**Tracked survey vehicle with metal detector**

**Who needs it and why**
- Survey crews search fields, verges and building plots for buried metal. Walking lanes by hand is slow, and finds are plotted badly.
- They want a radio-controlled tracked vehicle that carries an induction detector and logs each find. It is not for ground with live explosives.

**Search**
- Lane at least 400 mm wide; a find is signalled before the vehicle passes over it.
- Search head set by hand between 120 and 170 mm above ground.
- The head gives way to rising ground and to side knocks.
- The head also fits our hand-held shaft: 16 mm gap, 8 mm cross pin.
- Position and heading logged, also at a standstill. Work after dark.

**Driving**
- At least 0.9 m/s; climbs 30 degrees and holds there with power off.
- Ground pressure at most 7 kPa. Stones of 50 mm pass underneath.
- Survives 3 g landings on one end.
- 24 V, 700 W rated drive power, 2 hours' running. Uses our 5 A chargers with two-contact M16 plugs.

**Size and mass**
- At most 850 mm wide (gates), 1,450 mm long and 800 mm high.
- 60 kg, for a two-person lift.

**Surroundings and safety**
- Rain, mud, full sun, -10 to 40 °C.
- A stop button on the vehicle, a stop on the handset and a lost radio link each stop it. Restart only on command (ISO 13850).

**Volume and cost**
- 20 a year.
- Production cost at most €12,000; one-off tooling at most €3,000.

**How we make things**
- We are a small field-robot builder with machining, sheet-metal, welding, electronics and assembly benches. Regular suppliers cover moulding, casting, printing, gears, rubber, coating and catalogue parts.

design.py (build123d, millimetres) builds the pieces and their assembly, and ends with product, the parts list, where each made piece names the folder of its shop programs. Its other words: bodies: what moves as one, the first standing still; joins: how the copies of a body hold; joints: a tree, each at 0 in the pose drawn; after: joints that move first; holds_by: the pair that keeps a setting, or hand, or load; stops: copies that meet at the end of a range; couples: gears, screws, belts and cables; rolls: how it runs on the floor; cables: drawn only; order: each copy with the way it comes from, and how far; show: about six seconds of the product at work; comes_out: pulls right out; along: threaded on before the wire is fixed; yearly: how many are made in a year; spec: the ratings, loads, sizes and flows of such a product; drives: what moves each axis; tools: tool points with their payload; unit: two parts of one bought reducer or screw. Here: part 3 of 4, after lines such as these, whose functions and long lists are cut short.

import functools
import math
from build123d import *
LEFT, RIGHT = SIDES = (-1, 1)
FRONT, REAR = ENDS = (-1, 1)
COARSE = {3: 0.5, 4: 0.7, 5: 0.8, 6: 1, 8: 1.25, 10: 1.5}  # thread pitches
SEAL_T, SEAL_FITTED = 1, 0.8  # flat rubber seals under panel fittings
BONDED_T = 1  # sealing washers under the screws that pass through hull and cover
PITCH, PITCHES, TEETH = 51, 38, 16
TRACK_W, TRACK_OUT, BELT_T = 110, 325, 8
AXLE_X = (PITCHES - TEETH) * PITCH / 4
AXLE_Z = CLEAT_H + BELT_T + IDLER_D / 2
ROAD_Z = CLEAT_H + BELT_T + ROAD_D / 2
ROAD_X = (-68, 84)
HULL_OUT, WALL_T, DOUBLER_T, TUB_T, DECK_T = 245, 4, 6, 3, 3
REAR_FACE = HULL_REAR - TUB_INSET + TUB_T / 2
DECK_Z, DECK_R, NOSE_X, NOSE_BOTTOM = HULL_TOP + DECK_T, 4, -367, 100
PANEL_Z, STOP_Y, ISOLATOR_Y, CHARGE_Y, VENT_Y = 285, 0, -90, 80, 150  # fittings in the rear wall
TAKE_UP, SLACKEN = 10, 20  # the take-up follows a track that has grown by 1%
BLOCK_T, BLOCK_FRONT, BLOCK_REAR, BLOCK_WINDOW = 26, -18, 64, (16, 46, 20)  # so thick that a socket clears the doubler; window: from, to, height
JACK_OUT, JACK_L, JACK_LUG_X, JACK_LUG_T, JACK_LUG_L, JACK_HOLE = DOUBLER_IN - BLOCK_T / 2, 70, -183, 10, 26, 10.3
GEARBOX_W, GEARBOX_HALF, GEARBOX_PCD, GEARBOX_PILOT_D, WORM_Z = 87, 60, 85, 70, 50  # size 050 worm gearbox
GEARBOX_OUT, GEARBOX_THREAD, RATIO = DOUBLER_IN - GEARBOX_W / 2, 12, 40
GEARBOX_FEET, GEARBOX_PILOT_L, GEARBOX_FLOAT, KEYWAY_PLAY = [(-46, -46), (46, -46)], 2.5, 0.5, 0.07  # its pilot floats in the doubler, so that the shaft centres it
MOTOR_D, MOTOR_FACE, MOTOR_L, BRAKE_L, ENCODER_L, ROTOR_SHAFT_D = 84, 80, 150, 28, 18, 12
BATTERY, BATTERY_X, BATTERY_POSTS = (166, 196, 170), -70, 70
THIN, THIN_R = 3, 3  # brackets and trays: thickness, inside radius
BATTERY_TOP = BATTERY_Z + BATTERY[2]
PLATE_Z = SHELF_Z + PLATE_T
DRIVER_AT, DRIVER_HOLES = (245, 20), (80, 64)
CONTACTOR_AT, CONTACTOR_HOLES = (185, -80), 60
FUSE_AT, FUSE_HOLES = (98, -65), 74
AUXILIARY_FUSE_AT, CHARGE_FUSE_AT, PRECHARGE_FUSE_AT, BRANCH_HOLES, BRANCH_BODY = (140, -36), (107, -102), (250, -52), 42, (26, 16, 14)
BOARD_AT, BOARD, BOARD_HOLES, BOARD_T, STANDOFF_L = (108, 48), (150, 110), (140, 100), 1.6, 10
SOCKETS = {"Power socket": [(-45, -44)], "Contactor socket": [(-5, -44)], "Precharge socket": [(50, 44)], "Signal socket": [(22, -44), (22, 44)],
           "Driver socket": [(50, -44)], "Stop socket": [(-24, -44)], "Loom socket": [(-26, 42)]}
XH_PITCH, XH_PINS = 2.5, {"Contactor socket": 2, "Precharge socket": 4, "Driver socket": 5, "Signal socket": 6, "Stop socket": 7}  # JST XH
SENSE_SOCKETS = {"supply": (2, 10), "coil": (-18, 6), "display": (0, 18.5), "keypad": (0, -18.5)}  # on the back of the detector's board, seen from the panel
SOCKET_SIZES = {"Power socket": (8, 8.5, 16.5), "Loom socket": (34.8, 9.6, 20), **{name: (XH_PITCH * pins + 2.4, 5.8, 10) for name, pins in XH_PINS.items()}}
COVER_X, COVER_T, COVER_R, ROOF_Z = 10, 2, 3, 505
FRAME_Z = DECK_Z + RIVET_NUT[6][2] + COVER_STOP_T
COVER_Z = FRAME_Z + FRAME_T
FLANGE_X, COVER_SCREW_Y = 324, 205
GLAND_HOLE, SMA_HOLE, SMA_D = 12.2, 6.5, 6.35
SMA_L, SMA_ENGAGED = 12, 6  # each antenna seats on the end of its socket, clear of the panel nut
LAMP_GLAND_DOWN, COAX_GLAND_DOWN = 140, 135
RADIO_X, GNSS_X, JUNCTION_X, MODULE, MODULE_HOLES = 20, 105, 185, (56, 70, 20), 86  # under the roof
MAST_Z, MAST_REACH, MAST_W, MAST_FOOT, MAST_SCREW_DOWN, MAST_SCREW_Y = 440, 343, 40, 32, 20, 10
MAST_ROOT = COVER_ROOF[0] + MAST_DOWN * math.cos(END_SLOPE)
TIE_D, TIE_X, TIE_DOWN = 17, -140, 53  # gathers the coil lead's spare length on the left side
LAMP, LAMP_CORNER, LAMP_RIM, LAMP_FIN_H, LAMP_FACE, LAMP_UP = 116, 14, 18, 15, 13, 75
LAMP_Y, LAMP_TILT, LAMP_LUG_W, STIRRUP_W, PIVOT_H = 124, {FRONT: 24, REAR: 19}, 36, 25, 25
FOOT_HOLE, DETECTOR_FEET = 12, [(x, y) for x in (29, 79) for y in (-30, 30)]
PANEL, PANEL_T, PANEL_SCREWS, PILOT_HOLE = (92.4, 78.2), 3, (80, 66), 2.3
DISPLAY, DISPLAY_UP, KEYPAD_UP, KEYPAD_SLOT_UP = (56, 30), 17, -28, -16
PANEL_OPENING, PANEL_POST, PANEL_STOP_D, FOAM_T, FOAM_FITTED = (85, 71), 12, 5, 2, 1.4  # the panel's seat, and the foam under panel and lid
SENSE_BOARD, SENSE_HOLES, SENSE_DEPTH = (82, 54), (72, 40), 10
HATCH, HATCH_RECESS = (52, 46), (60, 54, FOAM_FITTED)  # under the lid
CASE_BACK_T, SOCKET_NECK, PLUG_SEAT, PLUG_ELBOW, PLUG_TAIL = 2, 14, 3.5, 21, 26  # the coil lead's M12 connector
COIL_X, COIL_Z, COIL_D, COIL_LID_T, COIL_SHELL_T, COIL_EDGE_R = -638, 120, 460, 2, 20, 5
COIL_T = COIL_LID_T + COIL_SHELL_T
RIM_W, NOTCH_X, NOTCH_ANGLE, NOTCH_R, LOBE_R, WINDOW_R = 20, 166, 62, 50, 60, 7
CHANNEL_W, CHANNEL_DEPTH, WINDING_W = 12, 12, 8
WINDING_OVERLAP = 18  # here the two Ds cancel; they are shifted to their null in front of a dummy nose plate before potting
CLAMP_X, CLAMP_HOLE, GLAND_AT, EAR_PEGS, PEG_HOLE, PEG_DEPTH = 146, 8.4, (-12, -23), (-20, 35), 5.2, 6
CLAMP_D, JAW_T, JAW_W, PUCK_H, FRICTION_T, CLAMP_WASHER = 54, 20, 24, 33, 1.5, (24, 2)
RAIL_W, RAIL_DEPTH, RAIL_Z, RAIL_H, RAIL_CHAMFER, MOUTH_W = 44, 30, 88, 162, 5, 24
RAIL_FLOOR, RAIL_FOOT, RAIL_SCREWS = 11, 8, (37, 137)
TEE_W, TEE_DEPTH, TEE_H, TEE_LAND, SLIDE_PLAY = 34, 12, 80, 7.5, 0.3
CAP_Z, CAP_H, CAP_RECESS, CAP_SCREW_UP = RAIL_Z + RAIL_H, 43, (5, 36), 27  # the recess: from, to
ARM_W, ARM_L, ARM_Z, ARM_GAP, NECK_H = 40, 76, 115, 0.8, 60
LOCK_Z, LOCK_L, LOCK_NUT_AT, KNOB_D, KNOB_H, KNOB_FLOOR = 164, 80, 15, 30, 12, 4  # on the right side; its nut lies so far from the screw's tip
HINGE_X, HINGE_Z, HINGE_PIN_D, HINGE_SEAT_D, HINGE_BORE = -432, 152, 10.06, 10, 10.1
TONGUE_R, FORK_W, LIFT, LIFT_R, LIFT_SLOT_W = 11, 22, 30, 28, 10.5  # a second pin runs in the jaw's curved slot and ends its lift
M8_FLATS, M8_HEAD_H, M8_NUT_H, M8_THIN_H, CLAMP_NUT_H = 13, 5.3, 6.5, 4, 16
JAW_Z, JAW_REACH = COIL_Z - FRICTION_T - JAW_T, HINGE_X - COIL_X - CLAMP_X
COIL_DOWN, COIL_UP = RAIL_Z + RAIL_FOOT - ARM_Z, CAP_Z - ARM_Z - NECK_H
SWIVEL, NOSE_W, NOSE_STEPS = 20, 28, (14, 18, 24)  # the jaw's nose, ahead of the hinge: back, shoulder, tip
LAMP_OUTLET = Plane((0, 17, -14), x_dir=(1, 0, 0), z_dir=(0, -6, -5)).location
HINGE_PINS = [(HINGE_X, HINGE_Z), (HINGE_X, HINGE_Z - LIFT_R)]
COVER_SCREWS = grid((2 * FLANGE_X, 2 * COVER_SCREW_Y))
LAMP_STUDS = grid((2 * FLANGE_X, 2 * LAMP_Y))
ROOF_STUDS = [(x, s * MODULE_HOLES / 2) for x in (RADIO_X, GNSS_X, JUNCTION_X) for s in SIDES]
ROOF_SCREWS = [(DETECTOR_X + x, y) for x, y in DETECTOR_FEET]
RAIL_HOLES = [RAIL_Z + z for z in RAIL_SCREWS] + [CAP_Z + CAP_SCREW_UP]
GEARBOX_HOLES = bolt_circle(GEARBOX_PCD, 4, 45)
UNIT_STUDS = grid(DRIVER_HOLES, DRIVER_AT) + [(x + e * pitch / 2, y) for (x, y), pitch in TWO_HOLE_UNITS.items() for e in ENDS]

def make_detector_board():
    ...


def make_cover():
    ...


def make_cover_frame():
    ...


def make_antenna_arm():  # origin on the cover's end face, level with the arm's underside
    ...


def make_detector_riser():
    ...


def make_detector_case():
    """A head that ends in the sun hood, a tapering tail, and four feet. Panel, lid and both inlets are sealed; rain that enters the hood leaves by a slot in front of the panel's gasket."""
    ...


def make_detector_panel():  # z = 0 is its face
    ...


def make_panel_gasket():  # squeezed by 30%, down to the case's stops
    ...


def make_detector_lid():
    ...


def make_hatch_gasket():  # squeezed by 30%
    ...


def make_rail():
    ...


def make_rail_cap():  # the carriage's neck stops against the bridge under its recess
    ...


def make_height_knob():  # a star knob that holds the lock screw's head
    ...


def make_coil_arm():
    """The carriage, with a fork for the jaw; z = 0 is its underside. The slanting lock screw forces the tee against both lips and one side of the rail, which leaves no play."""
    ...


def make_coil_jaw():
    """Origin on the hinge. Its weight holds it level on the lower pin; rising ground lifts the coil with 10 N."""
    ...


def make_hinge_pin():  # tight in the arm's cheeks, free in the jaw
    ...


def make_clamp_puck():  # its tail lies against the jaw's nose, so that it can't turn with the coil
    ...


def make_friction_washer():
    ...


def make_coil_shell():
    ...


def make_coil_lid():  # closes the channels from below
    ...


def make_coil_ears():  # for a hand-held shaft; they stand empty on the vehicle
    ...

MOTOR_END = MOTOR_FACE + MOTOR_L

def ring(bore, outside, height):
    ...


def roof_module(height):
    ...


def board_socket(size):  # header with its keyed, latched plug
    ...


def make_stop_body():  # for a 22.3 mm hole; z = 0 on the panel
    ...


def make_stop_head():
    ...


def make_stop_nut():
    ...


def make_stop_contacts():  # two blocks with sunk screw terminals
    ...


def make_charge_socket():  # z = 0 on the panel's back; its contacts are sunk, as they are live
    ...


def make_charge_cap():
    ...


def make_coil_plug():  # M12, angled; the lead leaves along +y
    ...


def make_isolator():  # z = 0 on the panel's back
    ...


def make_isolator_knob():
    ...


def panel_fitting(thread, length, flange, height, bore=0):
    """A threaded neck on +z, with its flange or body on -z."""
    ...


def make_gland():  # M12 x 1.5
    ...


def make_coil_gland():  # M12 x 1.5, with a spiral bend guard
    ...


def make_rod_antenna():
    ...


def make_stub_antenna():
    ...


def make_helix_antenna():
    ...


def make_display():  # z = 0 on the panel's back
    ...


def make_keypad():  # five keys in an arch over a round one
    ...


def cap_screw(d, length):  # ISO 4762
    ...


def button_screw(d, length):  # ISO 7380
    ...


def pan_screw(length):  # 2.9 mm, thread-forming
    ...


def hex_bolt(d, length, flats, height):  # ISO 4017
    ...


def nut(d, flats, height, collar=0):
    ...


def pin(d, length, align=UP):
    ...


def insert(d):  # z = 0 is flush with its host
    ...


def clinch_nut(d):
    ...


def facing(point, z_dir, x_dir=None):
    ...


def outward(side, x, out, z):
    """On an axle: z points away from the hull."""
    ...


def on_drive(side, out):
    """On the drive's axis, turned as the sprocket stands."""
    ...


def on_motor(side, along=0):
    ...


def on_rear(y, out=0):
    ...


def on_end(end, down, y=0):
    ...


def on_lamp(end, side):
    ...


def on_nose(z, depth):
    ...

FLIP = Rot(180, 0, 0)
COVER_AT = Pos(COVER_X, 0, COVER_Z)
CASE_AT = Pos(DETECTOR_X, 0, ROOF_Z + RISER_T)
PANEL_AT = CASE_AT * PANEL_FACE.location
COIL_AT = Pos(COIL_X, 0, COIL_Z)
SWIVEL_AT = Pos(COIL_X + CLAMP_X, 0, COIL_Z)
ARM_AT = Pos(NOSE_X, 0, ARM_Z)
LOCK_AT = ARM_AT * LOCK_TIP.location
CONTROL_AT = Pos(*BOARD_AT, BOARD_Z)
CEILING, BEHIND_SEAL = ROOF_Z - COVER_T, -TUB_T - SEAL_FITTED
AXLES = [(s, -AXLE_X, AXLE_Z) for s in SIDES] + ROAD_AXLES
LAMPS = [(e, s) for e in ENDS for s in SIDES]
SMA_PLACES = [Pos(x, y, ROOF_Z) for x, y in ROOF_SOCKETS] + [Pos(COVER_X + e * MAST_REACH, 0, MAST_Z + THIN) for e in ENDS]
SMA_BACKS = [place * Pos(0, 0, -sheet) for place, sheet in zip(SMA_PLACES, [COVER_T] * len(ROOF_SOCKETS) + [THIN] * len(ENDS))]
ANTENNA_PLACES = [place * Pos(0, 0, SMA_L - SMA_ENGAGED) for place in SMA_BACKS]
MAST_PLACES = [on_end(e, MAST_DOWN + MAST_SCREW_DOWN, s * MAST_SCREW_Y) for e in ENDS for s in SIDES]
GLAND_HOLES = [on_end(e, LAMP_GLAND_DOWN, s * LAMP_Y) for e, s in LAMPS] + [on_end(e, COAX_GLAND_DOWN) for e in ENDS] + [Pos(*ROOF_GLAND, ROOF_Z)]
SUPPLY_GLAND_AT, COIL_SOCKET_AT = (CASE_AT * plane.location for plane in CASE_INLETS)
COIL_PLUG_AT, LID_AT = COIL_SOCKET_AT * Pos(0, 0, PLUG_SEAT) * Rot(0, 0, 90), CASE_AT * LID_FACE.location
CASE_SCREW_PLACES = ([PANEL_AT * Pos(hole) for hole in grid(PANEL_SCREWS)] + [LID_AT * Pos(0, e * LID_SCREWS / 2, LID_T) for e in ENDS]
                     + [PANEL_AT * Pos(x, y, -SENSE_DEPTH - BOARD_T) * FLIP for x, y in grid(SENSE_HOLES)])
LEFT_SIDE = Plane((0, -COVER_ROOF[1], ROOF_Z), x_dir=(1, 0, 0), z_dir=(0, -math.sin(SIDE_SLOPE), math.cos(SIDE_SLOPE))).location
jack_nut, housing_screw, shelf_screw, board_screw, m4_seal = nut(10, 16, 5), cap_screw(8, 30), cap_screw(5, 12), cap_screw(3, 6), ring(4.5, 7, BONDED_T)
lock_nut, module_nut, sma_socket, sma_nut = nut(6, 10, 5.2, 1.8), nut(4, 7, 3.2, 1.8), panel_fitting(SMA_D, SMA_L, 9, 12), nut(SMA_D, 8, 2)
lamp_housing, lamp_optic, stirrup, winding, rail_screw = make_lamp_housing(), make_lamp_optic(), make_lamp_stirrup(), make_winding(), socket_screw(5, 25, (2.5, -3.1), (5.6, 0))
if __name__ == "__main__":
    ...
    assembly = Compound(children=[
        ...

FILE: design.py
        *[CONTROL_AT * Pos(x, y, BOARD_T) * board_socket(SOCKET_SIZES["Precharge socket"]) for x, y in SOCKETS["Precharge socket"]],  # Precharge socket
        *[CONTROL_AT * Pos(x, y, BOARD_T) * board_socket(SOCKET_SIZES["Signal socket"]) for x, y in SOCKETS["Signal socket"]],  # Signal socket
        *[CONTROL_AT * Pos(x, y, BOARD_T) * board_socket(SOCKET_SIZES["Driver socket"]) for x, y in SOCKETS["Driver socket"]],  # Driver socket
        *[CONTROL_AT * Pos(x, y, BOARD_T) * board_socket(SOCKET_SIZES["Stop socket"]) for x, y in SOCKETS["Stop socket"]],  # Stop socket
        *[CONTROL_AT * Pos(x, y, BOARD_T) * board_socket(SOCKET_SIZES["Loom socket"]) for x, y in SOCKETS["Loom socket"]],  # Loom socket
        on_rear(STOP_Y, SEAL_FITTED) * make_stop_body(),  # Stop body-1
        on_rear(STOP_Y, SEAL_FITTED) * make_stop_head(),  # Stop head-1
        on_rear(STOP_Y, 2 - TUB_T) * make_stop_nut(),  # Stop nut-1
        on_rear(STOP_Y, SEAL_FITTED) * make_stop_contacts(),  # Stop contacts-1
        on_rear(ISOLATOR_Y, BEHIND_SEAL) * make_isolator(),  # Isolator-1
        on_rear(ISOLATOR_Y, BEHIND_SEAL + 18) * make_isolator_knob(),  # Isolator knob-1
        on_rear(ISOLATOR_Y) * nut(22, 27, 6),  # Isolator nut-1
        on_rear(CHARGE_Y, BEHIND_SEAL) * make_charge_socket(),  # Charge socket-1
        on_rear(CHARGE_Y) * nut(16, 18, 2),  # Charge nut-1
        on_rear(CHARGE_Y, BEHIND_SEAL + 6.5) * make_charge_cap(),  # Charge cap-1
        on_rear(VENT_Y, SEAL_FITTED) * FLIP * panel_fitting(12, 10, 17, 7, 6),  # Vent-1
        on_rear(VENT_Y, -TUB_T) * FLIP * nut(12, 17, 5),  # Vent nut-1
        *[place * ring(22.2, 29, SEAL_T) for place in (on_rear(STOP_Y), on_rear(ISOLATOR_Y, -TUB_T) * FLIP)],  # Switch seal
        on_rear(CHARGE_Y, -TUB_T) * FLIP * ring(16.1, 19, SEAL_T),  # Charge seal-1
        *[place * ring(12.1, 15, SEAL_T) for place in [hole * Pos(0, 0, -COVER_T) * FLIP for hole in GLAND_HOLES] + [on_rear(VENT_Y)] + [inlet * Pos(0, 0, -CASE_BACK_T) * FLIP for inlet in (COIL_SOCKET_AT, SUPPLY_GLAND_AT)]],  # Gland seal

        Pos(COVER_X, 0, FRAME_Z) * make_cover_frame(),  # Cover frame-1
        COVER_AT * make_cover(),  # Cover-1
        *[COVER_AT * Pos(hole) * ring(6.4, 12, 1.6) for hole in COVER_SCREWS],  # Cover washer
        *[COVER_AT * Pos(x, y, 1.6) * cap_screw(6, 22) for x, y in COVER_SCREWS],  # Cover screw
        *[Pos(COVER_X + x, y, FRAME_Z) * pin(6, 16) for x, y in LAMP_STUDS],  # Lamp stud
        *[COVER_AT * Pos(stud) * stirrup for stud in LAMP_STUDS],  # Lamp stirrup
        *[COVER_AT * Pos(x, y, THIN) * ring(6.4, 18, 1.6) for x, y in LAMP_STUDS],  # Stirrup washer
        *[COVER_AT * Pos(x, y, THIN + 1.6) * lock_nut for x, y in LAMP_STUDS],  # Stirrup nut
        *[on_lamp(e, s) * lamp_housing for e, s in LAMPS],  # Lamp housing
        *[on_lamp(e, s) * Pos(0, LAMP_UP, LAMP_FACE) * lamp_optic for e, s in LAMPS],  # Lamp optic
        *[outward(s, COVER_X + e * FLANGE_X, LAMP_Y + LAMP_LUG_W / 2 + THIN, COVER_Z + PIVOT_H) * cap_screw(6, 50) for e, s in LAMPS],  # Tilt screw
        *[outward(s, COVER_X + e * FLANGE_X, LAMP_Y - LAMP_LUG_W / 2 - THIN, COVER_Z + PIVOT_H) * FLIP * lock_nut for e, s in LAMPS],  # Tilt nut
        *[facing((COVER_X + e * MAST_ROOT, 0, MAST_Z), (0, 0, 1), (e, 0, 0)) * make_antenna_arm() for e in ENDS],  # Antenna arm
        *[place * FLIP * m4_seal for place in [hole * Pos(0, 0, -COVER_T) for hole in MAST_PLACES] + [Pos(x, y, CEILING) for x, y in ROOF_SCREWS]],  # Cover screw seal
        *[place * Pos(0, 0, -COVER_T - BONDED_T) * FLIP * button_screw(4, 10) for place in MAST_PLACES],  # Arm screw
        *[place * Pos(0, 0, THIN) * clinch_nut(4) for place in MAST_PLACES],  # Clinch nut
        *[place * sma_socket for place in SMA_BACKS],  # Antenna socket
        *[place * sma_nut for place in SMA_PLACES],  # Antenna nut
        *[place * make_rod_antenna() for place in ANTENNA_PLACES[:2]],  # Rod antenna
        ANTENNA_PLACES[2] * make_stub_antenna(),  # Stub antenna-1
        *[place * make_helix_antenna() for place in ANTENNA_PLACES[3:]],  # Helix antenna
        *[place * Pos(0, 0, -wall - SEAL_FITTED) * FLIP * make_gland() for places, wall in ((GLAND_HOLES, COVER_T), ([SUPPLY_GLAND_AT], CASE_BACK_T)) for place in places],  # Gland
        *[place * nut(12, 15, 4) for place in [*GLAND_HOLES, SUPPLY_GLAND_AT]],  # Gland nut
        *[Pos(x, y, ROOF_Z) * FLIP * pin(4, 12) for x, y in ROOF_STUDS],  # Roof stud
        facing((RADIO_X, 0, CEILING), (0, 0, -1), (0, 1, 0)) * roof_module(MODULE[2]),  # Radio-1
        facing((GNSS_X, 0, CEILING), (0, 0, -1), (0, 1, 0)) * roof_module(MODULE[2]),  # Satellite receiver-1
        facing((JUNCTION_X, 0, CEILING), (0, 0, -1), (0, 1, 0)) * roof_module(MODULE[2] + 8),  # Junction box-1
        *[Pos(x, y, CEILING - 2) * FLIP * module_nut for x, y in ROOF_STUDS],  # Module nut

        Pos(0, 0, ROOF_Z) * make_detector_riser(),  # Detector riser-1
        CASE_AT * make_detector_case(),  # Detector case-1
        *[CASE_AT * Pos(hole) * FLIP * insert(4) for hole in DETECTOR_FEET],  # Foot insert
        *[Pos(x, y, CEILING - BONDED_T) * FLIP * cap_screw(4, 20) for x, y in ROOF_SCREWS],  # Detector screw
        COIL_SOCKET_AT * Pos(0, 0, -CASE_BACK_T - SEAL_FITTED) * panel_fitting(12, SOCKET_NECK, 16, 8),  # Coil socket-1
        COIL_SOCKET_AT * nut(12, 15, 3),  # Coil socket nut-1
        COIL_PLUG_AT * make_coil_plug(),  # Coil plug-1
        PANEL_AT * Pos(0, 0, -PANEL_T - FOAM_FITTED) * make_panel_gasket(),  # Panel gasket-1
        PANEL_AT * make_detector_panel(),  # Detector panel-1
        PANEL_AT * Pos(0, DISPLAY_UP, -PANEL_T) * make_display(),  # Display-1
        PANEL_AT * Pos(0, KEYPAD_UP) * make_keypad(),  # Keypad-1
        PANEL_AT * Pos(0, 0, -SENSE_DEPTH) * FLIP * make_detector_board(),  # Detector board-1
        LID_AT * Pos(0, 0, -HATCH_RECESS[2]) * make_hatch_gasket(),  # Hatch gasket-1
        LID_AT * make_detector_lid(),  # Detector lid-1
        *[place * pan_screw(9.5) for place in CASE_SCREW_PLACES],  # Case screw

        Pos(NOSE_X, 0, RAIL_Z) * make_rail(),  # Rail-1
        Pos(NOSE_X, 0, CAP_Z) * make_rail_cap(),  # Rail cap-1
        *[on_nose(z, RAIL_FLOOR) * rail_screw for z in RAIL_HOLES],  # Rail screw
        ARM_AT * make_coil_arm(),  # Coil arm-1
        LOCK_AT * Pos(0, 0, LOCK_NUT_AT) * nut(8, M8_FLATS, M8_NUT_H),  # Lock nut-1
        LOCK_AT * Pos(0, 0, LOCK_L) * hex_bolt(8, LOCK_L, M8_FLATS, M8_HEAD_H),  # Lock screw-1
        LOCK_AT * Pos(0, 0, LOCK_L - KNOB_FLOOR) * make_height_knob(),  # Height knob-1
        LOCK_AT * Pos(0, 0, LOCK_L - KNOB_FLOOR - M8_THIN_H) * nut(8, M8_FLATS, M8_THIN_H),  # Knob nut-1
        *[outward(RIGHT, x, -ARM_W / 2, z) * make_hinge_pin() for x, z in HINGE_PINS],  # Hinge pin
        Pos(HINGE_X, 0, HINGE_Z) * make_coil_jaw(),  # Coil jaw-1
        Pos(HINGE_X - JAW_REACH, 0, JAW_Z) * nut(8, M8_FLATS, CLAMP_NUT_H),  # Clamp nut-1
        *[SWIVEL_AT * Pos(0, 0, z) * make_friction_washer() for z in (-FRICTION_T, COIL_T)],  # Friction washer
        SWIVEL_AT * Pos(0, 0, COIL_T + FRICTION_T) * make_clamp_puck(),  # Clamp puck-1
        SWIVEL_AT * Pos(0, 0, COIL_T + FRICTION_T + PUCK_H) * ring(8.4, *CLAMP_WASHER),  # Clamp washer-1
        SWIVEL_AT * Pos(0, 0, COIL_T + FRICTION_T + PUCK_H + CLAMP_WASHER[1]) * hex_bolt(8, 80, M8_FLATS, M8_HEAD_H),  # Clamp bolt-1
        COIL_AT * make_coil_lid(),  # Coil lid-1
        COIL_AT * Pos(0, 0, COIL_LID_T) * make_coil_shell(),  # Coil shell-1
        COIL_AT * Pos(0, 0, COIL_LID_T + CHANNEL_DEPTH / 2) * Rot(0, 0, 180) * winding,  # Sending winding-1
        COIL_AT * Pos(0, 0, COIL_LID_T) * winding,  # Receiving winding-1
        COIL_AT * Pos(0, 0, COIL_T) * make_coil_ears(),  # Coil ears-1
        COIL_AT * Pos(*GLAND_AT, COIL_T) * make_coil_gland(),  # Coil gland-1
    ])


# ======== The product
def copies(name, *numbers):
    return [f"{name}-{n}" for n in numbers]


def every(name, count, first=1):
    return copies(name, *range(first, first + count))


def bearings(*numbers):
    return copies("Bearing inner ring", *numbers) + copies("Bearing outer ring", *numbers)


def made(name, material, finish, *threads):
    return {name: {"folder": name.lower().replace(" ", "_"), "material": material, "finish": finish, **({"threads": list(threads)} if threads else {})}}


def bought(name, material, finish, grams, *threads):
    return {"bought": name, "material": material, "finish": finish, "grams": grams, **({"threads": list(threads)} if threads else {})}


def thread(male, d, pitch, start, end):
    """Along z, or between two points."""
    return {"male": male, "d": d, "pitch": pitch, **{key: p if isinstance(p, tuple) else (0, 0, p) for key, p in (("from", start), ("to", end))}}


def put(names, way=None, travel=60):
    return {"put": [names] if isinstance(names, str) else names, **({"from": list(way), "travel": travel} if way else {})}


def lowered(names, *moves):
    """Into the hull through the deck's opening; the moves lead from its place to under the opening."""
    return {**put(names), "path": [*map(list, moves), [0, 0, 300]]}


def group(name, *steps):
    return {"group": name, "steps": list(steps)}


def normal(place):
    return Plane(place).z_dir


def point(place, x=0, y=0, z=0):
    return (place * Pos(x, y, z)).position


def lead(d, finish, spots, on_coil=0):
    """A cable through places with their directions; the first on_coil of them ride on the coil."""
    return {"d": d, "finish": finish, "through": [["coil" if k < on_coil else "frame", [round(v, 1) for v in at], [round(v, 3) for v in way.normalized()]] for k, (at, way) in enumerate(spots)]}


def cable(d, finish, *corners, on="frame"):
    """A cable along straight runs, rounded at each corner over up to five diameters."""
    corners = [Vector(c) for c in corners]
    legs = [b - a for a, b in zip(corners, corners[1:])]
    free = [leg.length * (0.95 if k in (0, len(legs) - 1) else 0.5) for k, leg in enumerate(legs)]
    spots = [(corners[0], legs[0])]
    for k, corner in enumerate(corners[1:-1]):
        cut = min(5 * d, free[k], free[k + 1])
        spots += [(corner + leg.normalized() * way * cut, leg) for way, leg in ((-1, legs[k]), (1, legs[k + 1]))]
    spots.append((corners[-1], legs[-1]))
    return lead(d, finish, [spot for spot, following in zip(spots, spots[1:]) if (following[0] - spot[0]).length > 3] + spots[-1:], len(spots) if on == "coil" else 0)


ABOVE, BELOW, AHEAD, BEHIND, FROM_REAR_WALL = (0, 0, 1), (0, 0, -1), (-1, 0, 0), (1, 0, 0), (-80, 0, 0)
HAND = {LEFT: "left", RIGHT: "right"}
NUMBER = {LEFT: 1, RIGHT: 2}
WHEELS = [f"{HAND[s]} idler" for s in SIDES] + [f"{HAND[s]} {place} road wheel" for s in SIDES for place in ("front", "rear")]
INTO_TRACK = {-AXLE_X: [200, 0, 0], **dict.fromkeys(ROAD_X, [0, 0, AXLE_Z - ROAD_Z])}
WHEEL_COPIES = every("Idler", 2) + every("Road wheel", 4)
GEARMOTOR_PARTS = ("Gearbox housing", "Worm wheel", "Motor stator", "Motor rotor", "Brake body", "Brake disc", "Encoder case", "Encoder magnet")

def axle_steps(n):
    """Axle n, bolted from inside the hull."""
    side = AXLES[n - 1][0]
    out, inward, away = (0, side, 0), (0, -side, 0), (0, -side * 80, 0)
    if n <= 2:
        outside = [group(f"slot cover {n}", put(f"Slot cover-{n}"), put(f"Slot gasket-{n}", inward, 15), put(f"Slot spacer-{n}", inward, 15)), put(f"@slot cover {n}", out, 30)]
        axle_copy, inside = f"Idler axle-{n}", [lowered(copy, away, (40, 0, 0)) for copy in (f"Tension block-{n}", f"End washer-{12 + n}", f"Slide clamp screw-{n}")]
    else:
        outside, axle_copy, inside = [], f"Stub axle-{n - 2}", [lowered(copy, away) for copy in (f"End washer-{6 + n}", f"End screw-{6 + n}")]
    return [*outside, group(f"axle {n}", put(axle_copy), put(f"Axle seal-{n}", inward, 25)), put(f"@axle {n}", out, 30), *inside]


def wheel_group(n):
    side = AXLES[n - 1][0]
    out, inward = (0, side, 0), (0, -side, 0)
    return group(WHEELS[n - 1], put(WHEEL_COPIES[n - 1]), put(f"Tolerance ring-{2 * n - 1}", inward, 30), put(f"Tolerance ring-{2 * n}", out, 30),
                 put(bearings(2 * n - 1), inward, 30), put(f"Wheel spacer-{n}", out, 90), put(bearings(2 * n), out, 30))


def drive_steps(side):
    """The gearmotor hangs on its own two screws, which are tightened once the shaft has centred it."""
    n, hand, out, inward, keyway = NUMBER[side], HAND[side], (0, side, 0), (0, -side, 0), Plane(on_drive(side, 0)).x_dir
    return [lowered([f"{name}-{n}" for name in GEARMOTOR_PARTS], (0, -side * 60, 0), (-55, 0, 0)), put(every("Gearbox screw seal", 2, 2 * n - 1), out), put(every("Gearbox screw", 2, 2 * n - 1), out),
            group(f"{hand} cartridge", put(f"Drive shaft-{n}"), put(bearings(11 + 2 * n), out, 110), put(f"Bearing housing-{n}", out, 110), put(f"Drive spacer-{n}", out, 90),
                  put(bearings(12 + 2 * n), out, 70), put(f"Seal sleeve-{n}", out, 50), put([f"Shaft seal-{n}", f"Sleeve seal-{n}"], out, 50), put([f"Hub key-{n}", f"Gearbox key-{n}"], keyway, 15),
                  put(f"Housing gasket-{n}", inward, 90)),
            put(f"@{hand} cartridge", out, 100), put(every("Housing screw seal", 4, 4 * n - 3), out), put(every("Housing screw", 4, 4 * n - 3), out),
            put(f"Drive hub-{n}", out, 40), put(f"End washer-{6 + n}", out, 20), put(f"End screw-{6 + n}", out, 40)]


def track_steps(side):
    """Sprocket and wheels are set into the limp track on a board of pegs, and with the idler slackened all slide onto hub and axles together; no lug has to cross a rim."""
    n, hand, out, inward = NUMBER[side], HAND[side], (0, side, 0), (0, -side, 0)
    wheels = [k for k, (s, _, _) in enumerate(AXLES, 1) if s == side]
    return [group(f"{hand} running gear",
                  group(f"{hand} cage", put(f"Sprocket core-{n}"), put(f"Relief ring-{n}", inward, 20), put(f"Sprocket ring-{n}", out, 20),
                        put(every("Ring screw", TEETH, TEETH * (n - 1) + 1), out, 70), put(every("Ring nut", TEETH, TEETH * (n - 1) + 1), inward, 15)),
                  put(f"@{hand} cage"), {"put": [f"Track-{n}"], "in_place": "wound"},
                  *[step for k in wheels for step in (wheel_group(k), {"put": [f"@{WHEELS[k - 1]}"], "path": [INTO_TRACK[AXLES[k - 1][1]], [0, side * 110, 0]]})]),
            put(f"@{hand} running gear", out, 110), put(copies("End washer", *wheels), out, 20), put(copies("End screw", *wheels), out, 40),
            put(f"Hub plate-{n}", out, 20), put(every("Hub washer", 4, 4 * n - 3), out, 20), put(every("Hub screw", 4, 4 * n - 3), out, 50)]


def lamp_steps(n):
    side = LAMPS[n - 1][1]
    return [put([f"Lamp housing-{n}", f"Lamp optic-{n}"], (LAMPS[n - 1][0], 0, 0), 80), put(f"Tilt screw-{n}", (0, side, 0)), put(f"Tilt nut-{n}", (0, -side, 0), 15)]


def gland_steps(n, way, seal, travel=20):
    return [group(f"gland {n}", put(f"Gland-{n}"), put(f"Gland seal-{seal}", way, 12)), put(f"@gland {n}", -way, travel), put(f"Gland nut-{n}", way, 20)]


def arm_steps(end):
    n, way = NUMBER[end], normal(on_end(end, 0))
    nuts = {"put": every("Clinch nut", 2, 2 * n - 1), "path": [list(way * 4), [end * 120, 0, 0]]}
    return [group(f"arm {n}", put(f"Antenna arm-{n}"), nuts), put(f"@arm {n}", way, 20),
            *[{"put": every(name, 2, 2 * n - 1), "path": [list(way * -12), [0, 0, -120]]} for name in ("Cover screw seal", "Arm screw")]]


def lamp_lead(end, side):
    gland, outlet = on_end(end, LAMP_GLAND_DOWN, side * LAMP_Y), on_lamp(end, side) * LAMP_OUTLET
    run = [(JUNCTION_X + 18, side * 25, 400), (JUNCTION_X - 15, side * 95, 350)] if end == REAR else [(JUNCTION_X - 18, side * 25, 435), (90, side * LAMP_Y, 400)]
    return cable(6.5, BLACK, (JUNCTION_X + end * 18, side * 25, JUNCTION_Z), *run, point(gland, z=-60), point(gland, z=15), point(outlet))


def helix_lead(end):
    run = [(GNSS_X - 15, 20, 448), (-120, 20, 448)] if end == FRONT else [(GNSS_X + 15, -20, 345)]
    return cable(3, BLACK, (GNSS_X + end * 15, -end * 20, CEILING - MODULE[2]), *run, point(on_end(end, COAX_GLAND_DOWN), z=-45), (COVER_X + end * MAST_REACH, 0, 410.5), (COVER_X + end * MAST_REACH, 0, MAST_Z - 12))


def socket_top(kind, n, along=0):
    x, y = SOCKETS[kind][n - 1]
    return point(CONTROL_AT, x + along, y, BOARD_T + SOCKET_SIZES[kind][2])


def rising(start, z):
    """A terminal, and the corner straight above it."""
    start = Vector(start)
    return start, (start.X, start.Y, z)


def falling(z, end):
    return rising(end, z)[::-1]


def driver_terminal(column, side, dx=0, dy=0):
    return DRIVER_AT[0] + 22 * column + dx, DRIVER_AT[1] + 30 * side + dy, PLATE_Z + 34


def branch_terminal(at, end):
    return at[0] + 9 * end, at[1] + 4, PLATE_Z + BRANCH_BODY[2]


def motor_leads(side):
    n, y, z = NUMBER[side], side * GEARBOX_OUT, AXLE_Z + WORM_Z
    tail, lane = AXLE_X - MOTOR_END, DRIVER_AT[1] + 30 * side
    brake_x, encoder_x = tail - BRAKE_L / 2, tail - BRAKE_L - ENCODER_L / 2
    return [cable(9, BLACK, *rising(driver_terminal(-1, side), 250), (140, lane, 250), (140, y, 250), (tail + 45, y, 250)),
            cable(4, "blue plastic", *rising(socket_top("Signal socket", n, -4), z), (brake_x, 40 + 72 * side, z), (brake_x, y - side * 35, z)),
            cable(4, "grey plastic", *rising(socket_top("Signal socket", n, 4), z - 14), (26, 38 + 76 * side, z - 14), (encoder_x + 4, side * 140, z), (encoder_x + 4, y - side * 22, z))]


def coil_lead():
    """Up from the coil, round the left front lamp, and in a tied loop on the cover's side to the control box."""
    gland = COIL_AT * Pos(*GLAND_AT, COIL_T)
    free = [(-620, -23, 230), (-545, -24, 262), (-490, -26, 298), (-420, -26, 364), (-370, -27, 398), (-328, -36, 407), (-300, -68, 409), (-297, -130, 408), (-297, -172, 402), (-312, -197, 390), (-336, -208, 373), (-337, -232, 354), (-308, -242, 349)]
    rising_run = [(-269, -193, 6), (-220, -140, 12), (-192, -100, 13), (TIE_X + 3, -TIE_DOWN - 2, 12), (-102, -24, 6), (-84, -3, 6)]
    on_roof = [(-77, -88, 511), (-98, -70, 510), (-119, -88, 511)]
    loop = [(-123, -1, 6), (-129, -22, 5), (TIE_X, -TIE_DOWN, 6), (-148, -113, 4), (-162, -145, 4), (-188, -155, 4), (-208, -138, 4), (-207, -112, 4), (-182, -84, 5), (TIE_X - 3, 2 - TIE_DOWN, 12), (-122, -21, 14)]
    spots = [point(COIL_AT, *LEAD_END), point(gland), point(gland, z=30), point(gland, z=56), *free, *[point(LEFT_SIDE, *p) for p in rising_run], *on_roof, *[point(LEFT_SIDE, *p) for p in loop],
             (-108, -100, 524), (-82, -66, 530), (-60, -42, 539), *[point(COIL_PLUG_AT, y=PLUG_TAIL + run, z=PLUG_ELBOW) for run in (10, 0)]]
    spots = [Vector(spot) for spot in spots]
    ways = [(b - a).normalized() for a, b in zip(spots, spots[1:])]
    return lead(7, BLACK, [(at, a + b) for at, a, b in zip(spots, ways[:1] + ways, ways + ways[-1:])], on_coil=4)


def sending_tail():
    """The coil lead ends on the lower winding; its second pair follows that channel to where the upper one crosses."""
    lane, z = -WINDING_OVERLAP, COIL_LID_T + CHANNEL_DEPTH * 3 / 4
    return cable(2, RED, point(COIL_AT, *LEAD_END), point(COIL_AT, GLAND_AT[0] + 14, lane, z), point(COIL_AT, NOTCH_X - 6, lane + 2, z), on="coil")


def flat_tail(name, up, depth):
    """From the panel's back round the nearer edge of the board, into the socket that faces that edge."""
    (x, socket), between, behind = SENSE_SOCKETS[name], SENSE_DEPTH - 2, SENSE_DEPTH + BOARD_T + 1
    edge = math.copysign(SENSE_BOARD[1] / 2 + 2.5, socket)
    return cable(0.3, "orange plastic", *[point(PANEL_AT, x, y, -z) for y, z in ((up, depth), (up, between), (edge, between), (edge, behind), (socket, behind))])


def coil_lead_tie():
    centre = LEFT_SIDE * facing((TIE_X, -TIE_DOWN, TIE_D / 2 + 1.5), (2, 3, 0), (3, -2, 0))
    turns = [centre * Rot(0, 0, angle) for angle in range(0, 361, 60)]
    return lead(2.5, "white plastic", [(point(turn, TIE_D / 2), Plane(turn).y_dir) for turn in turns])


LEAD_END = (GLAND_AT[0], -WINDING_OVERLAP - 2.5, COIL_LID_T + CHANNEL_DEPTH / 2)
BOARD_PLUGS = SENSE_DEPTH + BOARD_T + 8  # behind the panel's face
BLACK, RED = "black rubber", "red plastic"
JUNCTION_Z, POST_Z, FUSE_Z, STUD_Z, ISOLATOR_X = CEILING - MODULE[2] - 8, BATTERY_TOP + 8, PLATE_Z + 28, PLATE_Z + 62, REAR_FACE + BEHIND_SEAL - 46
SHEET, BAR, HARD_BAR = "aluminium 5052-H32", "aluminium 6061-T6", "aluminium 7075-T6"
HULL_PAINT, COVER_PAINT, BLACK_PLASTIC = "#1b1b19 paint", "#262932 paint", "#1d1d1f plastic"
GEARMOTOR = "right-angle DC gearmotor 24 V 350 W 3000 rpm, worm gearbox 40:1, with 1 N m spring brake and Hall encoder"
WORK_LAMP, STOP = "LED work lamp 116 square, 10 to 30 V, 18 W, IP67", "emergency stop button 22 mm, 40 mm head, twist release, 2 NC"
ISOLATOR, SMA_THREAD = "battery isolator switch 100 A, 22 mm, with push-on knob", thread(False, SMA_D, 0.706, 0, SMA_ENGAGED)

product = {
    "name": "Tracked survey robot with metal detector",
    "yearly": 20,
    "pieces": {
        **made("Tub", SHEET, HULL_PAINT), **made("Side wall", SHEET, HULL_PAINT), **made("Doubler", SHEET, HULL_PAINT), **made("Deck", SHEET, HULL_PAINT),
        **made("Jack lug", SHEET, HULL_PAINT), **made("Cross member", "aluminium 6063-T6", HULL_PAINT),
        **made("Cover", SHEET, COVER_PAINT), **made("Cover frame", SHEET, COVER_PAINT), **made("Cover gasket", "foam", "black foam"),
        **made("Lamp stirrup", "stainless steel 304", "stainless steel"), **made("Antenna arm", SHEET, COVER_PAINT),
        **made("Idler", "HDPE", "#35322c plastic"), **made("Road wheel", "HDPE", "#35322c plastic"), **made("Sprocket core", "HDPE", "#35322c plastic"),
        **made("Idler axle", HARD_BAR, "aluminium"), **made("Stub axle", HARD_BAR, "aluminium"), **made("Wheel spacer", BAR, "aluminium"),
        **made("Slot cover", SHEET, HULL_PAINT), **made("Slot spacer", SHEET, "aluminium"), **made("Slot gasket", "foam", "black foam"),
        **made("Tension block", BAR, "aluminium", thread(False, 10, COARSE[10], (BLOCK_REAR, 0, BLOCK_T / 2), (BLOCK_WINDOW[1], 0, BLOCK_T / 2))),
        **made("Sprocket ring", SHEET, HULL_PAINT), **made("Relief ring", SHEET, HULL_PAINT), **made("Hub plate", SHEET, HULL_PAINT),
        **made("Drive hub", HARD_BAR, "aluminium"), **made("Drive shaft", "steel C45", "blackened steel"), **made("Drive spacer", BAR, "aluminium"),
        **made("Seal sleeve", "stainless steel 420", "stainless steel"), **made("Bearing housing", BAR, "black anodised aluminium"),
        **made("Battery tray", SHEET, "aluminium"), **made("Battery strap", SHEET, "aluminium"), **made("Battery pad", "foam", "black foam"), **made("Equipment plate", SHEET, "aluminium"),
        **made("Control board", "FR4", "green"), **made("Detector board", "FR4", "green"),
        **made("Detector riser", "ASA", BLACK_PLASTIC), **made("Detector case", "PA12", "#f0ab1e paint"),
        **made("Detector panel", "PA12", BLACK_PLASTIC), **made("Detector lid", "ASA", BLACK_PLASTIC), **made("Hatch gasket", "foam", "black foam"), **made("Panel gasket", "foam", "black foam"),
        **made("Rail", "PA12", BLACK_PLASTIC), **made("Rail cap", "PA12", BLACK_PLASTIC), **made("Height knob", "PA12", BLACK_PLASTIC),
        **made("Coil arm", "PA12", BLACK_PLASTIC), **made("Coil jaw", "PA12", BLACK_PLASTIC), **made("Hinge pin", "acetal (POM)", BLACK_PLASTIC),
        **made("Clamp puck", "PA12", BLACK_PLASTIC), **made("Friction washer", "rubber EPDM", "black rubber"),
        **made("Coil shell", "ABS", "#2a2c31 paint"), **made("Coil lid", "ABS", "#2a2c31 plastic"), **made("Coil ears", "PA12", "#2a2c31 plastic"),
        # wound to order by a coil winder, to the outline of the D
        "Sending winding": bought("search coil winding 1 mH, 35 turns of 0.8 mm self-bonded copper, foil shielded", "copper", "copper", 180),
        "Receiving winding": bought("search coil winding 17 mH, 144 turns of 0.4 mm self-bonded copper, foil shielded", "copper", "copper", 185),
        "Track": bought("endless rubber track 110 x 51 x 38, fabric-reinforced belt with inner drive lugs", "rubber", "#2b2b2d rubber", 4700),
        "Tolerance ring": bought("tolerance ring 52 x 14 for a 54 mm bore, stainless spring steel", "stainless spring steel 301", "stainless steel", 6),
        "Axle seal": {"bought": "ORING 27x2"}, "Sleeve seal": {"bought": "ORING 25x1.5"}, "Housing gasket": {"bought": "ORING 98x2"},
        **dict.fromkeys(("Housing screw seal", "Gearbox screw seal"), bought("bonded seal M8, 8.7 x 13 x 1, nitrile", "zinc steel", "zinc steel", 0.4)),
        "Cover screw seal": bought("bonded seal M4, 4.5 x 7 x 1, nitrile", "zinc steel", "zinc steel", 0.1),
        "Bearing inner ring": {"bought": "BEARING 6205"}, "Bearing outer ring": {"bought": "BEARING 6205"},
        "Shaft seal": bought("rotary shaft seal 35 x 52 x 7, type A, nbr", "rubber", "black rubber", 17.9),
        "Hub key": bought("parallel key DIN6885 A 8 x 7 x 25, steel C45", "steel C45", "bright steel", 10.2),
        "Gearbox key": bought("parallel key DIN6885 A 8 x 7 x 50, steel C45", "steel C45", "bright steel", 21.2),
        "Gearbox housing": bought(GEARMOTOR, "aluminium A380", "#3a64a8 paint", 1700,
                                  *[thread(False, 8, COARSE[8], (x, s * GEARBOX_W / 2, z), (x, s * (GEARBOX_W / 2 - GEARBOX_THREAD), z)) for s in SIDES for x, z in GEARBOX_HOLES + GEARBOX_FEET]),
        "Worm wheel": bought(GEARMOTOR, "phosphor bronze", "bronze", 1000), "Motor stator": bought(GEARMOTOR, "mild steel S235", "black paint", 1450),
        "Motor rotor": bought(GEARMOTOR, "steel C45", "copper", 1150), "Brake body": bought(GEARMOTOR, "mild steel S235", "zinc steel", 320),
        "Brake disc": bought(GEARMOTOR, "aluminium", "dark grey paint", 30), "Encoder case": bought(GEARMOTOR, "PA6", "black plastic", 15), "Encoder magnet": bought(GEARMOTOR, "ferrite", "dark grey plastic", 15),
        "Battery": bought("LiFePO4 battery 24 V 30 Ah, 60 A, 100 A for 10 s, with protection board (BMS) and thermistor", "ABS", "#2f5fae plastic", 6600),
        "Motor driver": bought("two-channel DC motor driver module 24 V, 2 x 32 A, 64 A peak, with heat sink", "aluminium", "black anodised aluminium", 125),
        "Contactor": bought("DC contactor 100 A, coil 24 V 6 W", "PA6", "grey plastic", 190),
        "Main fuse": bought("bolt-down fuse 60 A 32 V in its holder", "PA6", "red plastic", 60),
        "Auxiliary fuse": bought("blade fuse 10 A 32 V in a screw-down holder", "PA6", "red plastic", 14), "Charge fuse": bought("blade fuse 7.5 A 32 V in a screw-down holder", "PA6", "brown plastic", 14),
        "Precharge fuse": bought("blade fuse 2 A 32 V in a screw-down holder", "PA6", "grey plastic", 14),
        "Power socket": bought("JST VH 2-pin header with latched plug, 10 A", "PA6", "white plastic", 2),
        **{name: bought(f"JST XH {pins}-pin header with keyed plug, 3 A", "PA6", "white plastic", round(pins / 3, 1)) for name, pins in XH_PINS.items()},
        "Loom socket": bought("Mini-Fit 16-pin header with latched plug, 9 A", "PA6", "white plastic", 12),
        "Stop body": bought(STOP, "PA6", "black plastic", 14, thread(True, 22, 1.5, -13, -0.5)), "Stop head": bought(STOP, "PA6", "red plastic", 14),
        "Stop nut": bought(STOP, "PA6", "grey plastic", 4, thread(False, 22, 1.5, -8, -2)), "Stop contacts": bought(STOP, "PA6", "grey plastic", 28),
        "Isolator": bought(ISOLATOR, "PA6", "black plastic", 110, thread(True, 22, 1.5, 0, 18)), "Isolator knob": bought(ISOLATOR, "PA6", "red plastic", 8),
        "Isolator nut": bought("panel nut M22 x 1.5", "PA6", "black plastic", 4, thread(False, 22, 1.5, 0, 6)),
        "Charge socket": bought("sealed round charging socket M16 x 1, 2 female contacts, 10 A", "zinc", "nickel", 14, thread(True, 16, 1, 0, 11.5)),
        "Charge cap": bought("screw cap M16 x 1 with a seal in its crown", "PA6", "black plastic", 1, thread(False, 16, 1, 0, 5)),
        "Charge nut": bought("panel nut M16 x 1", "brass", "nickel", 1.4, thread(False, 16, 1, 0, 2)),
        "Vent": bought("membrane vent plug M12 x 1.5", "PA6", "black plastic", 3, thread(True, 12, 1.5, 0, 10)),
        "Vent nut": bought("panel nut M12 x 1.5", "PA6", "black plastic", 1, thread(False, 12, 1.5, 0, 5)),
        **{name: bought(f"flat sealing washer {size} x 1, EPDM", "rubber EPDM", "black rubber", grams)
           for name, size, grams in (("Switch seal", "22 x 29", 0.3), ("Charge seal", "16 x 19", 0.1), ("Gland seal", "12 x 15", 0.1))},
        "Blanking plug": bought("hole plug for an 8 mm hole", "LDPE", "black plastic", 0.3),
        "Gland": {"bought": "GLAND M12", "finish": "black plastic"}, "Gland nut": bought("gland locknut M12 x 1.5", "PA6", "black plastic", 1, thread(False, 12, 1.5, 0, 4)),
        "Lamp housing": bought(WORK_LAMP, "aluminium A380", "black paint", 290), "Lamp optic": bought(WORK_LAMP, "PC", "white plastic", 60),
        "Radio": bought("control and telemetry radio module 12 V 4 W, three antenna ports, with fail-safe stop relay and start contact", "aluminium", "aluminium", 75),
        "Satellite receiver": bought("dual-antenna GNSS receiver module 5 V 1 W", "aluminium", "#3a64a8 paint", 60),
        "Junction box": bought("junction box with 16-way terminal strip, 10 A", "ABS", "grey plastic", 70),
        "Antenna socket": bought("SMA bulkhead socket with its own O-ring, IP67", "brass", "brass", 4, thread(True, SMA_D, 0.706, 0, SMA_L)),
        "Antenna nut": bought("SMA bulkhead nut 1/4-36", "brass", "brass", 0.4, thread(False, SMA_D, 0.706, 0, 2)),
        "Rod antenna": bought("rod antenna 2.4 GHz, SMA", "TPE", "black plastic", 25, SMA_THREAD), "Stub antenna": bought("stub antenna 868 MHz, SMA", "TPE", "black plastic", 8, SMA_THREAD),
        "Helix antenna": bought("helical GNSS antenna, SMA", "ABS", "black plastic", 35, SMA_THREAD),
        "Display": bought("LCD module 56 x 30, 5 V, I2C, with flat tail", "glass", "#9fb0b4 plastic", 14), "Keypad": bought("membrane keypad, 6 keys, self-adhesive, with flat tail", "PET", "#d9a93c plastic", 3),
        "Coil gland": bought("cable gland M12 x 1.5 with bend guard, nylon, IP68", "PA6", "black plastic", 7, thread(True, 12, 1.5, 0, -7)),
        "Coil socket": bought("round panel socket M12 x 1, 5 contacts, with wire tails and JST PH plug, IP67", "brass", "nickel", 11, thread(True, 12, 1, 0, SOCKET_NECK)),
        "Coil socket nut": bought("panel nut M12 x 1", "brass", "nickel", 1.8, thread(False, 12, 1, 0, 3)),
        "Coil plug": bought("angled shielded connector plug M12 x 1 with coupling ring and cable clamp, 5 pins, IP67", "zinc", "black paint", 30, thread(False, 12, 1, 0, 8)),
        "Clamp bolt": bought("nylon hexagon bolt M8 x 80", "PA6", "white plastic", 6, thread(True, 8, COARSE[8], 0, -80)),
        "Clamp nut": bought("nylon hexagon spacer nut M8 x 16", "PA6", "white plastic", 1.8, thread(False, 8, COARSE[8], 0, CLAMP_NUT_H)),
        "Clamp washer": bought("nylon large washer ISO7093 M8, 24 x 2", "PA6", "black plastic", 0.9),
        "Lock screw": bought("black nylon hexagon bolt M8 x 80", "PA6", "black plastic", 6, thread(True, 8, COARSE[8], 0, -LOCK_L)),
        "Lock nut": bought("black nylon hexagon nut M8", "PA6", "black plastic", 0.8, thread(False, 8, COARSE[8], 0, M8_NUT_H)),
        "Knob nut": bought("black nylon thin hexagon nut M8", "PA6", "black plastic", 0.5, thread(False, 8, COARSE[8], 0, M8_THIN_H)),
        "Rivet nut": bought("sealing rivet nut M6, flat head, closed end, sheet 0.5-3, steel", "zinc steel", "zinc steel", 6.5, thread(False, 6, COARSE[6], -7.5, -18.5)),
        "Rail nut": bought("blind rivet nut M5, flat head, sheet 0.5-3, steel", "zinc steel", "zinc steel", 1.96, thread(False, 5, COARSE[5], -6.5, -12)),
        "Cover stop": bought("spacer washer 6.4 x 12 x 2, stainless steel", "stainless steel 304", "stainless steel", 1.3),
        "Stirrup washer": bought("large or penny washer ISO7093 M6, 18 x 1.6, zinc steel", "zinc steel", "zinc steel", 2.8),
        "End washer": bought("large or penny washer ISO7093 M10, 30 x 2.5, zinc steel", "zinc steel", "zinc steel", 12),
        # Metal screws without a lock nut, and the jack nuts, are set with medium threadlocker. Hub screws take 15 N m and ring screws 3 N m, as they clamp polyethylene.
        **{name: {"bought": size, "finish": "zinc steel"} for name, size in {
            "End screw": "ISO4762 M10x25", "Slide clamp screw": "ISO4762 M10x45", "Jack screw": "ISO4017 M10x70", "Jack nut": "ISO4035 M10", "Ring screw": "ISO7380 M6x60", "Ring nut": "ISO7040 M6",
            "Hub washer": "ISO7089 M10", "Hub screw": "ISO4762 M10x35", "Housing screw": "ISO4762 M8x30", "Gearbox screw": "ISO4762 M8x20", "Shelf screw": "ISO4762 M5x12", "Shelf nut": "CLINCH M5", "Unit stud": "STUD M4x15", "Unit nut": "ISO10511 M4",
            "Standoff": "STANDOFF M3x10", "Board screw": "ISO4762 M3x6", "Cover washer": "ISO7089 M6", "Cover screw": "ISO4762 M6x22", "Lamp stud": "STUD M6x16",
            "Stirrup nut": "ISO7040 M6", "Tilt screw": "ISO4762 M6x50", "Tilt nut": "ISO7040 M6", "Arm screw": "ISO7380 M4x10", "Clinch nut": "CLINCH M4", "Roof stud": "STUD M4x12",
            "Module nut": "ISO10511 M4", "Detector screw": "ISO4762 M4x20", "Case screw": "TAPPING 2.9x9.5", "Rail screw": "ISO10642 M5x25"}.items()},
        "Foot insert": {"bought": "INSERT M4x8"},
    },
    "bodies": {
        "frame": [],
        **{f"{HAND[s]} sprocket": [f"{name}-{n}" for name in ("Sprocket core", "Sprocket ring", "Relief ring", "Hub plate", "Drive hub", "Drive shaft", "Hub key", "Gearbox key", "Drive spacer", "Seal sleeve", "Sleeve seal", "Worm wheel")]
           + every("Ring screw", TEETH, TEETH * (n - 1) + 1) + every("Ring nut", TEETH, TEETH * (n - 1) + 1)
           + every("Hub washer", 4, 4 * n - 3) + every("Hub screw", 4, 4 * n - 3) + every("Bearing inner ring", 2, 11 + 2 * n)
           + [f"End washer-{6 + n}", f"End screw-{6 + n}"] for s, n in NUMBER.items()},
        **{f"{HAND[s]} rotor": [f"Motor rotor-{n}", f"Brake disc-{n}", f"Encoder magnet-{n}"] for s, n in NUMBER.items()},
        **{f"{HAND[s]} slide": [f"{name}-{n}" for name in ("Idler axle", "Axle seal", "Slot cover", "Slot spacer", "Slot gasket", "Tension block", "Slide clamp screw", "Wheel spacer", "End washer", "End screw")] + [f"End washer-{12 + n}"]
           + every("Bearing inner ring", 2, 2 * n - 1) for s, n in NUMBER.items()},
        **{f"{HAND[s]} jack": [f"Jack screw-{n}", *every("Jack nut", 2, 2 * n - 1)] for s, n in NUMBER.items()},
        **{name: [copy, *every("Tolerance ring", 2, 2 * k + 1), *every("Bearing outer ring", 2, 2 * k + 1)] for k, (name, copy) in enumerate(zip(WHEELS, WHEEL_COPIES))},
        "carriage": ["Coil arm-1", "Lock nut-1", *every("Hinge pin", 2)],
        "height screw": ["Lock screw-1", "Height knob-1", "Knob nut-1"],
        "jaw": ["Coil jaw-1", "Clamp nut-1", "Clamp puck-1", "Clamp washer-1", "Clamp bolt-1", *every("Friction washer", 2)],
        "coil": ["Coil shell-1", "Coil lid-1", "Coil ears-1", "Coil gland-1", "Sending winding-1", "Receiving winding-1"],
    },
    "joins": [
        # TIG fillet welds; the doublers' welds to the floor leave out 30 mm under each road axle, for its washer
        *[[f"{a}-{n}", b.format(n), "weld"] for n in (1, 2) for a, b in (("Side wall", "Tub-1"), ("Doubler", "Side wall-{}"), ("Doubler", "Tub-1"), ("Jack lug", "Doubler-{}"), ("Side wall", "Deck-1"))],
        *[[member, sheet, "weld"] for member in every("Cross member", 4) for sheet in (*every("Doubler", 2), "Tub-1")], ["Deck-1", "Tub-1", "weld"], ["Cover-1", "Cover frame-1", "weld"],
        # the knurled inserts are melted in
        *[[copy, "Detector case-1", "press"] for copy in every("Foot insert", 4)],
        *[[copy, "Coil arm-1", "press"] for copy in every("Hinge pin", 2)], ["Lock nut-1", "Coil arm-1", "glue"],
        # self-clinching standoffs, studs and nuts
        *[[copy, sheet, "press"] for name, count, sheet in (("Standoff", 4, "Equipment plate-1"), ("Unit stud", len(UNIT_STUDS), "Equipment plate-1"), ("Lamp stud", 4, "Cover frame-1"), ("Roof stud", 6, "Cover-1"))
          for copy in every(name, count)],
        *[[copy, f"{host}-{k // 2 + 1}", "press"] for name, count, host in (("Shelf nut", 8, "Cross member"), ("Clinch nut", 4, "Antenna arm")) for k, copy in enumerate(every(name, count))],
        *[[copy, "Deck-1", "crimp"] for copy in every("Rivet nut", 4) + every("Rail nut", 3)],
        *[[f"Tolerance ring-{2 * k + j}", seat, "press"] for k, seat in enumerate(WHEEL_COPIES) for j in (1, 2)],
        *[[f"Bearing outer ring-{k + 1}", seat, "press"] for k, seat in enumerate(every("Tolerance ring", 2 * len(AXLES)) + copies("Bearing housing", 1, 1, 2, 2))],
        *[[f"{a}-{n}", f"{b}-{n}", how] for n in (1, 2) for a, b, how in (("Shaft seal", "Bearing housing", "press"), ("Blanking plug", "Side wall", "snap"), ("Battery pad", "Battery strap", "glue"),
                                                                          ("Slot gasket", "Slot cover", "glue"))],
        # only the headers are soldered; each is drawn as one with its plug
        *[[copy, "Control board-1", "solder"] for name, places in SOCKETS.items() for copy in every(name, len(places))],
        *[[f"Lamp optic-{n}", f"Lamp housing-{n}", "glue"] for n in range(1, len(LAMPS) + 1)],  # the lamps come bonded
        ["Cover gasket-1", "Deck-1", "glue"], ["Display-1", "Detector panel-1", "glue"], ["Keypad-1", "Detector panel-1", "glue"],
        # the windings, the lead's end and the gland's thread are potted in epoxy; lid and ears are bonded on
        ["Sending winding-1", "Coil shell-1", "glue"], ["Receiving winding-1", "Coil lid-1", "glue"], ["Coil lid-1", "Coil shell-1", "glue"], ["Coil ears-1", "Coil shell-1", "glue"],
    ],
    "joints": [
        *[{"name": f"{HAND[s]} drive", "type": "hinge", "on": "frame", "moves": f"{HAND[s]} sprocket", "at": [AXLE_X, s * TRACK_OUT, AXLE_Z], "axis": [0, -1, 0]} for s in SIDES],
        *[{"name": f"{HAND[s]} motor", "type": "hinge", "on": "frame", "moves": f"{HAND[s]} rotor", "at": list(point(on_motor(s))), "axis": [1, 0, 0]} for s in SIDES],
        # a new track is taut at 0; the travel forward of that is for one that has stretched
        *[{"name": f"{HAND[s]} tension", "type": "slide", "on": "frame", "moves": f"{HAND[s]} slide", "at": [-AXLE_X, s * JACK_OUT, AXLE_Z], "axis": [1, 0, 0], "range": [-TAKE_UP, SLACKEN]} for s in SIDES],
        *[{"name": f"{HAND[s]} jack screw", "type": "hinge", "on": "frame", "moves": f"{HAND[s]} jack", "at": [JACK_LUG_X, s * JACK_OUT, AXLE_Z], "axis": [-1, 0, 0],
           "range": [travel * 360 / COARSE[10] for travel in (-TAKE_UP, SLACKEN)]} for s in SIDES],
        *[{"name": name, "type": "hinge", "on": f"{HAND[s]} slide" if "idler" in name else "frame", "moves": name, "at": [x, s * TRACK_OUT, z], "axis": [0, -1, 0]} for name, (s, x, z) in zip(WHEELS, AXLES)],
        # a turn of the knob frees the carriage, which is slid by the coil's ears with 25 N; 1 N m on the knob holds it with 300 N
        {"name": "coil height", "type": "slide", "on": "frame", "moves": "carriage", "at": [NOSE_X - RAIL_FLOOR - TEE_DEPTH / 2, 0, ARM_Z + TEE_H / 2], "axis": [0, 0, 1], "range": [COIL_DOWN, COIL_UP],
         "after": {"height knob": 360}, "holds_by": ["Lock screw-1", "Rail-1"]},
        {"name": "height knob", "type": "screw", "on": "carriage", "moves": "height screw", "at": list(point(LOCK_AT, z=LOCK_NUT_AT + M8_NUT_H / 2)), "axis": list(normal(LOCK_AT)), "pitch": COARSE[8],
         "range": [0, 360 * math.ceil((LOCK_NUT_AT + M8_NUT_H) / COARSE[8])], "comes_out": True},
        # on a bank of 30 degrees the coil has lifted by 24 to 27 degrees when the tracks reach its foot
        {"name": "coil lift", "type": "hinge", "on": "carriage", "moves": "jaw", "at": [HINGE_X, 0, HINGE_Z], "axis": [0, 1, 0], "range": [0, LIFT], "holds_by": "load"},
        {"name": "coil swivel", "type": "hinge", "on": "jaw", "moves": "coil", "at": list(point(SWIVEL_AT)), "axis": [0, 0, 1], "range": [-SWIVEL, SWIVEL], "holds_by": ["Friction washer-2", "Coil shell-1"]},
    ],
    "stops": [
        *[{"joint": f"{HAND[s]} tension", "at": at, "between": [f"Idler axle-{n}", f"Doubler-{n}"]} for s, n in NUMBER.items() for at in (-TAKE_UP, SLACKEN)],
        {"joint": "coil height", "at": COIL_DOWN, "between": ["Coil arm-1", "Rail-1"]}, {"joint": "coil height", "at": COIL_UP, "between": ["Coil arm-1", "Rail cap-1"]},
        {"joint": "height knob", "at": 0, "between": ["Lock screw-1", "Rail-1"]}, *[{"joint": "coil lift", "at": at, "between": ["Coil jaw-1", "Hinge pin-2"]} for at in (0, LIFT)],
        *[{"joint": "coil swivel", "at": s * SWIVEL, "between": ["Coil shell-1", "Coil jaw-1"]} for s in SIDES],
    ],
    "couples": [
        *[{"follows": f"{HAND[s]} motor", "drive": f"{HAND[s]} drive", "ratio": RATIO, "between": [f"Motor rotor-{n}", f"Worm wheel-{n}"], "unit": True} for s, n in NUMBER.items()],
        *[{"follows": name, "drive": f"{HAND[s]} drive", "between": [copy, f"Sprocket core-{NUMBER[s]}"], "belt": f"Track-{NUMBER[s]}"} for name, copy, (s, _, _) in zip(WHEELS, WHEEL_COPIES, AXLES)],
        *[{"follows": f"{HAND[s]} tension", "drive": f"{HAND[s]} jack screw", "ratio": COARSE[10] / 360, "between": [f"Tension block-{n}", f"Jack screw-{n}"]} for s, n in NUMBER.items()],
    ],
    # At the sprocket: 1.11 N m x 40 x 0.7 at 18 A, and 68 N m at the driver's limit of 40 A; 75 rpm is 1.02 m/s. A slope of 30 degrees takes 26 N m, a turn on the spot 18.
    "drives": [{"joint": f"{HAND[s]} drive", "by": [f"Motor stator-{n}", f"Motor rotor-{n}"], "rated": 31, "peak": 68, "speed": 450, "brake": True} for s, n in NUMBER.items()],
    "rolls": {"along": [-1, 0, 0], "wheels": [[f"{HAND[s]} drive", f"Sprocket core-{n}"] for s, n in NUMBER.items()]},
    # the coil is the tool, and carries nothing
    "tools": [{"on": "Coil shell-1", "at": list(point(COIL_AT)), "payload_kg": 0}],
    # A cable with several cores is drawn as one, without its lugs and terminal boots
    # Rails
    #   24 V power, 36 A rated, 60 A fused: battery > main fuse > isolator > contactor > motor driver, on 10 mm2
    #   24 V auxiliary, 5 A: contactor's input > 10 A fuse beside it > control board (J1), on 1.5 mm2
    #   24 V safe, 1.1 A: auxiliary > stop button (J7) > the radio's fail-safe stop relay (J8) > relay K1, which holds itself once the handset's start key has picked it up;
    #     it feeds the contactor's coil and both brakes, so the button, the handset's stop and a lost link cut the drives, drop the brakes, and need a new start
    #   Precharge, 0.5 A: safe > 47 ohm (J3) > 2 A fuse > contactor's output; the same lead shows a welded contact, and the controller then refuses to start
    #   12 V 0.4 A radio, 9 V 0.2 A detector, 5 V 0.5 A logic, encoders and satellite receiver: converters on the control board
    # Loads
    #   Motors, 18 A rated, 40 A peak each: motor driver M1 and M2, 2 x 4 mm2; the driver takes its serial commands from J6, and its enable through the stop button's second contact
    #     A thermistor on the control board cuts their current back from 50 C in the hull
    #   Brakes 0.4 A and Hall encoders: Q2 and Q3, counter inputs; J4 left, J5 right. Contactor coil 0.25 A: Q1, J2; it closes once the driver is precharged
    #   Lamps, 4 x 0.75 A: Q4 front and Q5 rear, by the cover loom (J8) and the junction box, as are radio, satellite receiver and detector
    #     The satellite receiver gets its RTK corrections from the radio through the controller; positions and finds go back to the operator's computer
    #   Search coil, 6.7 kHz, 0.2 A: the detector board (J2), by its shielded lead and the M12 plug on the control box
    #   Charge socket, 5 A: main fuse > 7.5 A fuse beside it > socket, on 1.5 mm2, so it works with the isolator off
    "cables": [
        cable(7, RED, *rising((BATTERY_X, -BATTERY_POSTS, POST_Z), 305), *falling(305, (FUSE_AT[0] - 18, FUSE_AT[1], FUSE_Z))),
        cable(7, RED, *rising((FUSE_AT[0] + 18, FUSE_AT[1], FUSE_Z), PANEL_Z), (200, ISOLATOR_Y - 13, PANEL_Z), (ISOLATOR_X, ISOLATOR_Y - 13, PANEL_Z)),
        cable(7, RED, (ISOLATOR_X, ISOLATOR_Y + 13, PANEL_Z), *falling(PANEL_Z, (CONTACTOR_AT[0] - 12, CONTACTOR_AT[1], STUD_Z))),
        cable(7, RED, *rising((CONTACTOR_AT[0] + 12, CONTACTOR_AT[1], STUD_Z), 205), *falling(205, driver_terminal(0, LEFT))),
        cable(7, BLACK, *rising(driver_terminal(0, RIGHT), 305), *falling(305, (BATTERY_X, BATTERY_POSTS, POST_Z))),
        *motor_leads(LEFT), *motor_leads(RIGHT),
        cable(3, RED, (CONTACTOR_AT[0] - 17, CONTACTOR_AT[1], STUD_Z - 4), (AUXILIARY_FUSE_AT[0] + 9, CONTACTOR_AT[1], STUD_Z - 4), *falling(STUD_Z - 4, branch_terminal(AUXILIARY_FUSE_AT, 1))),
        cable(3, RED, *rising(branch_terminal(AUXILIARY_FUSE_AT, -1), STUD_Z - 4), (61, -32, STUD_Z - 4), *falling(STUD_Z - 4, socket_top("Power socket", 1, -2))),
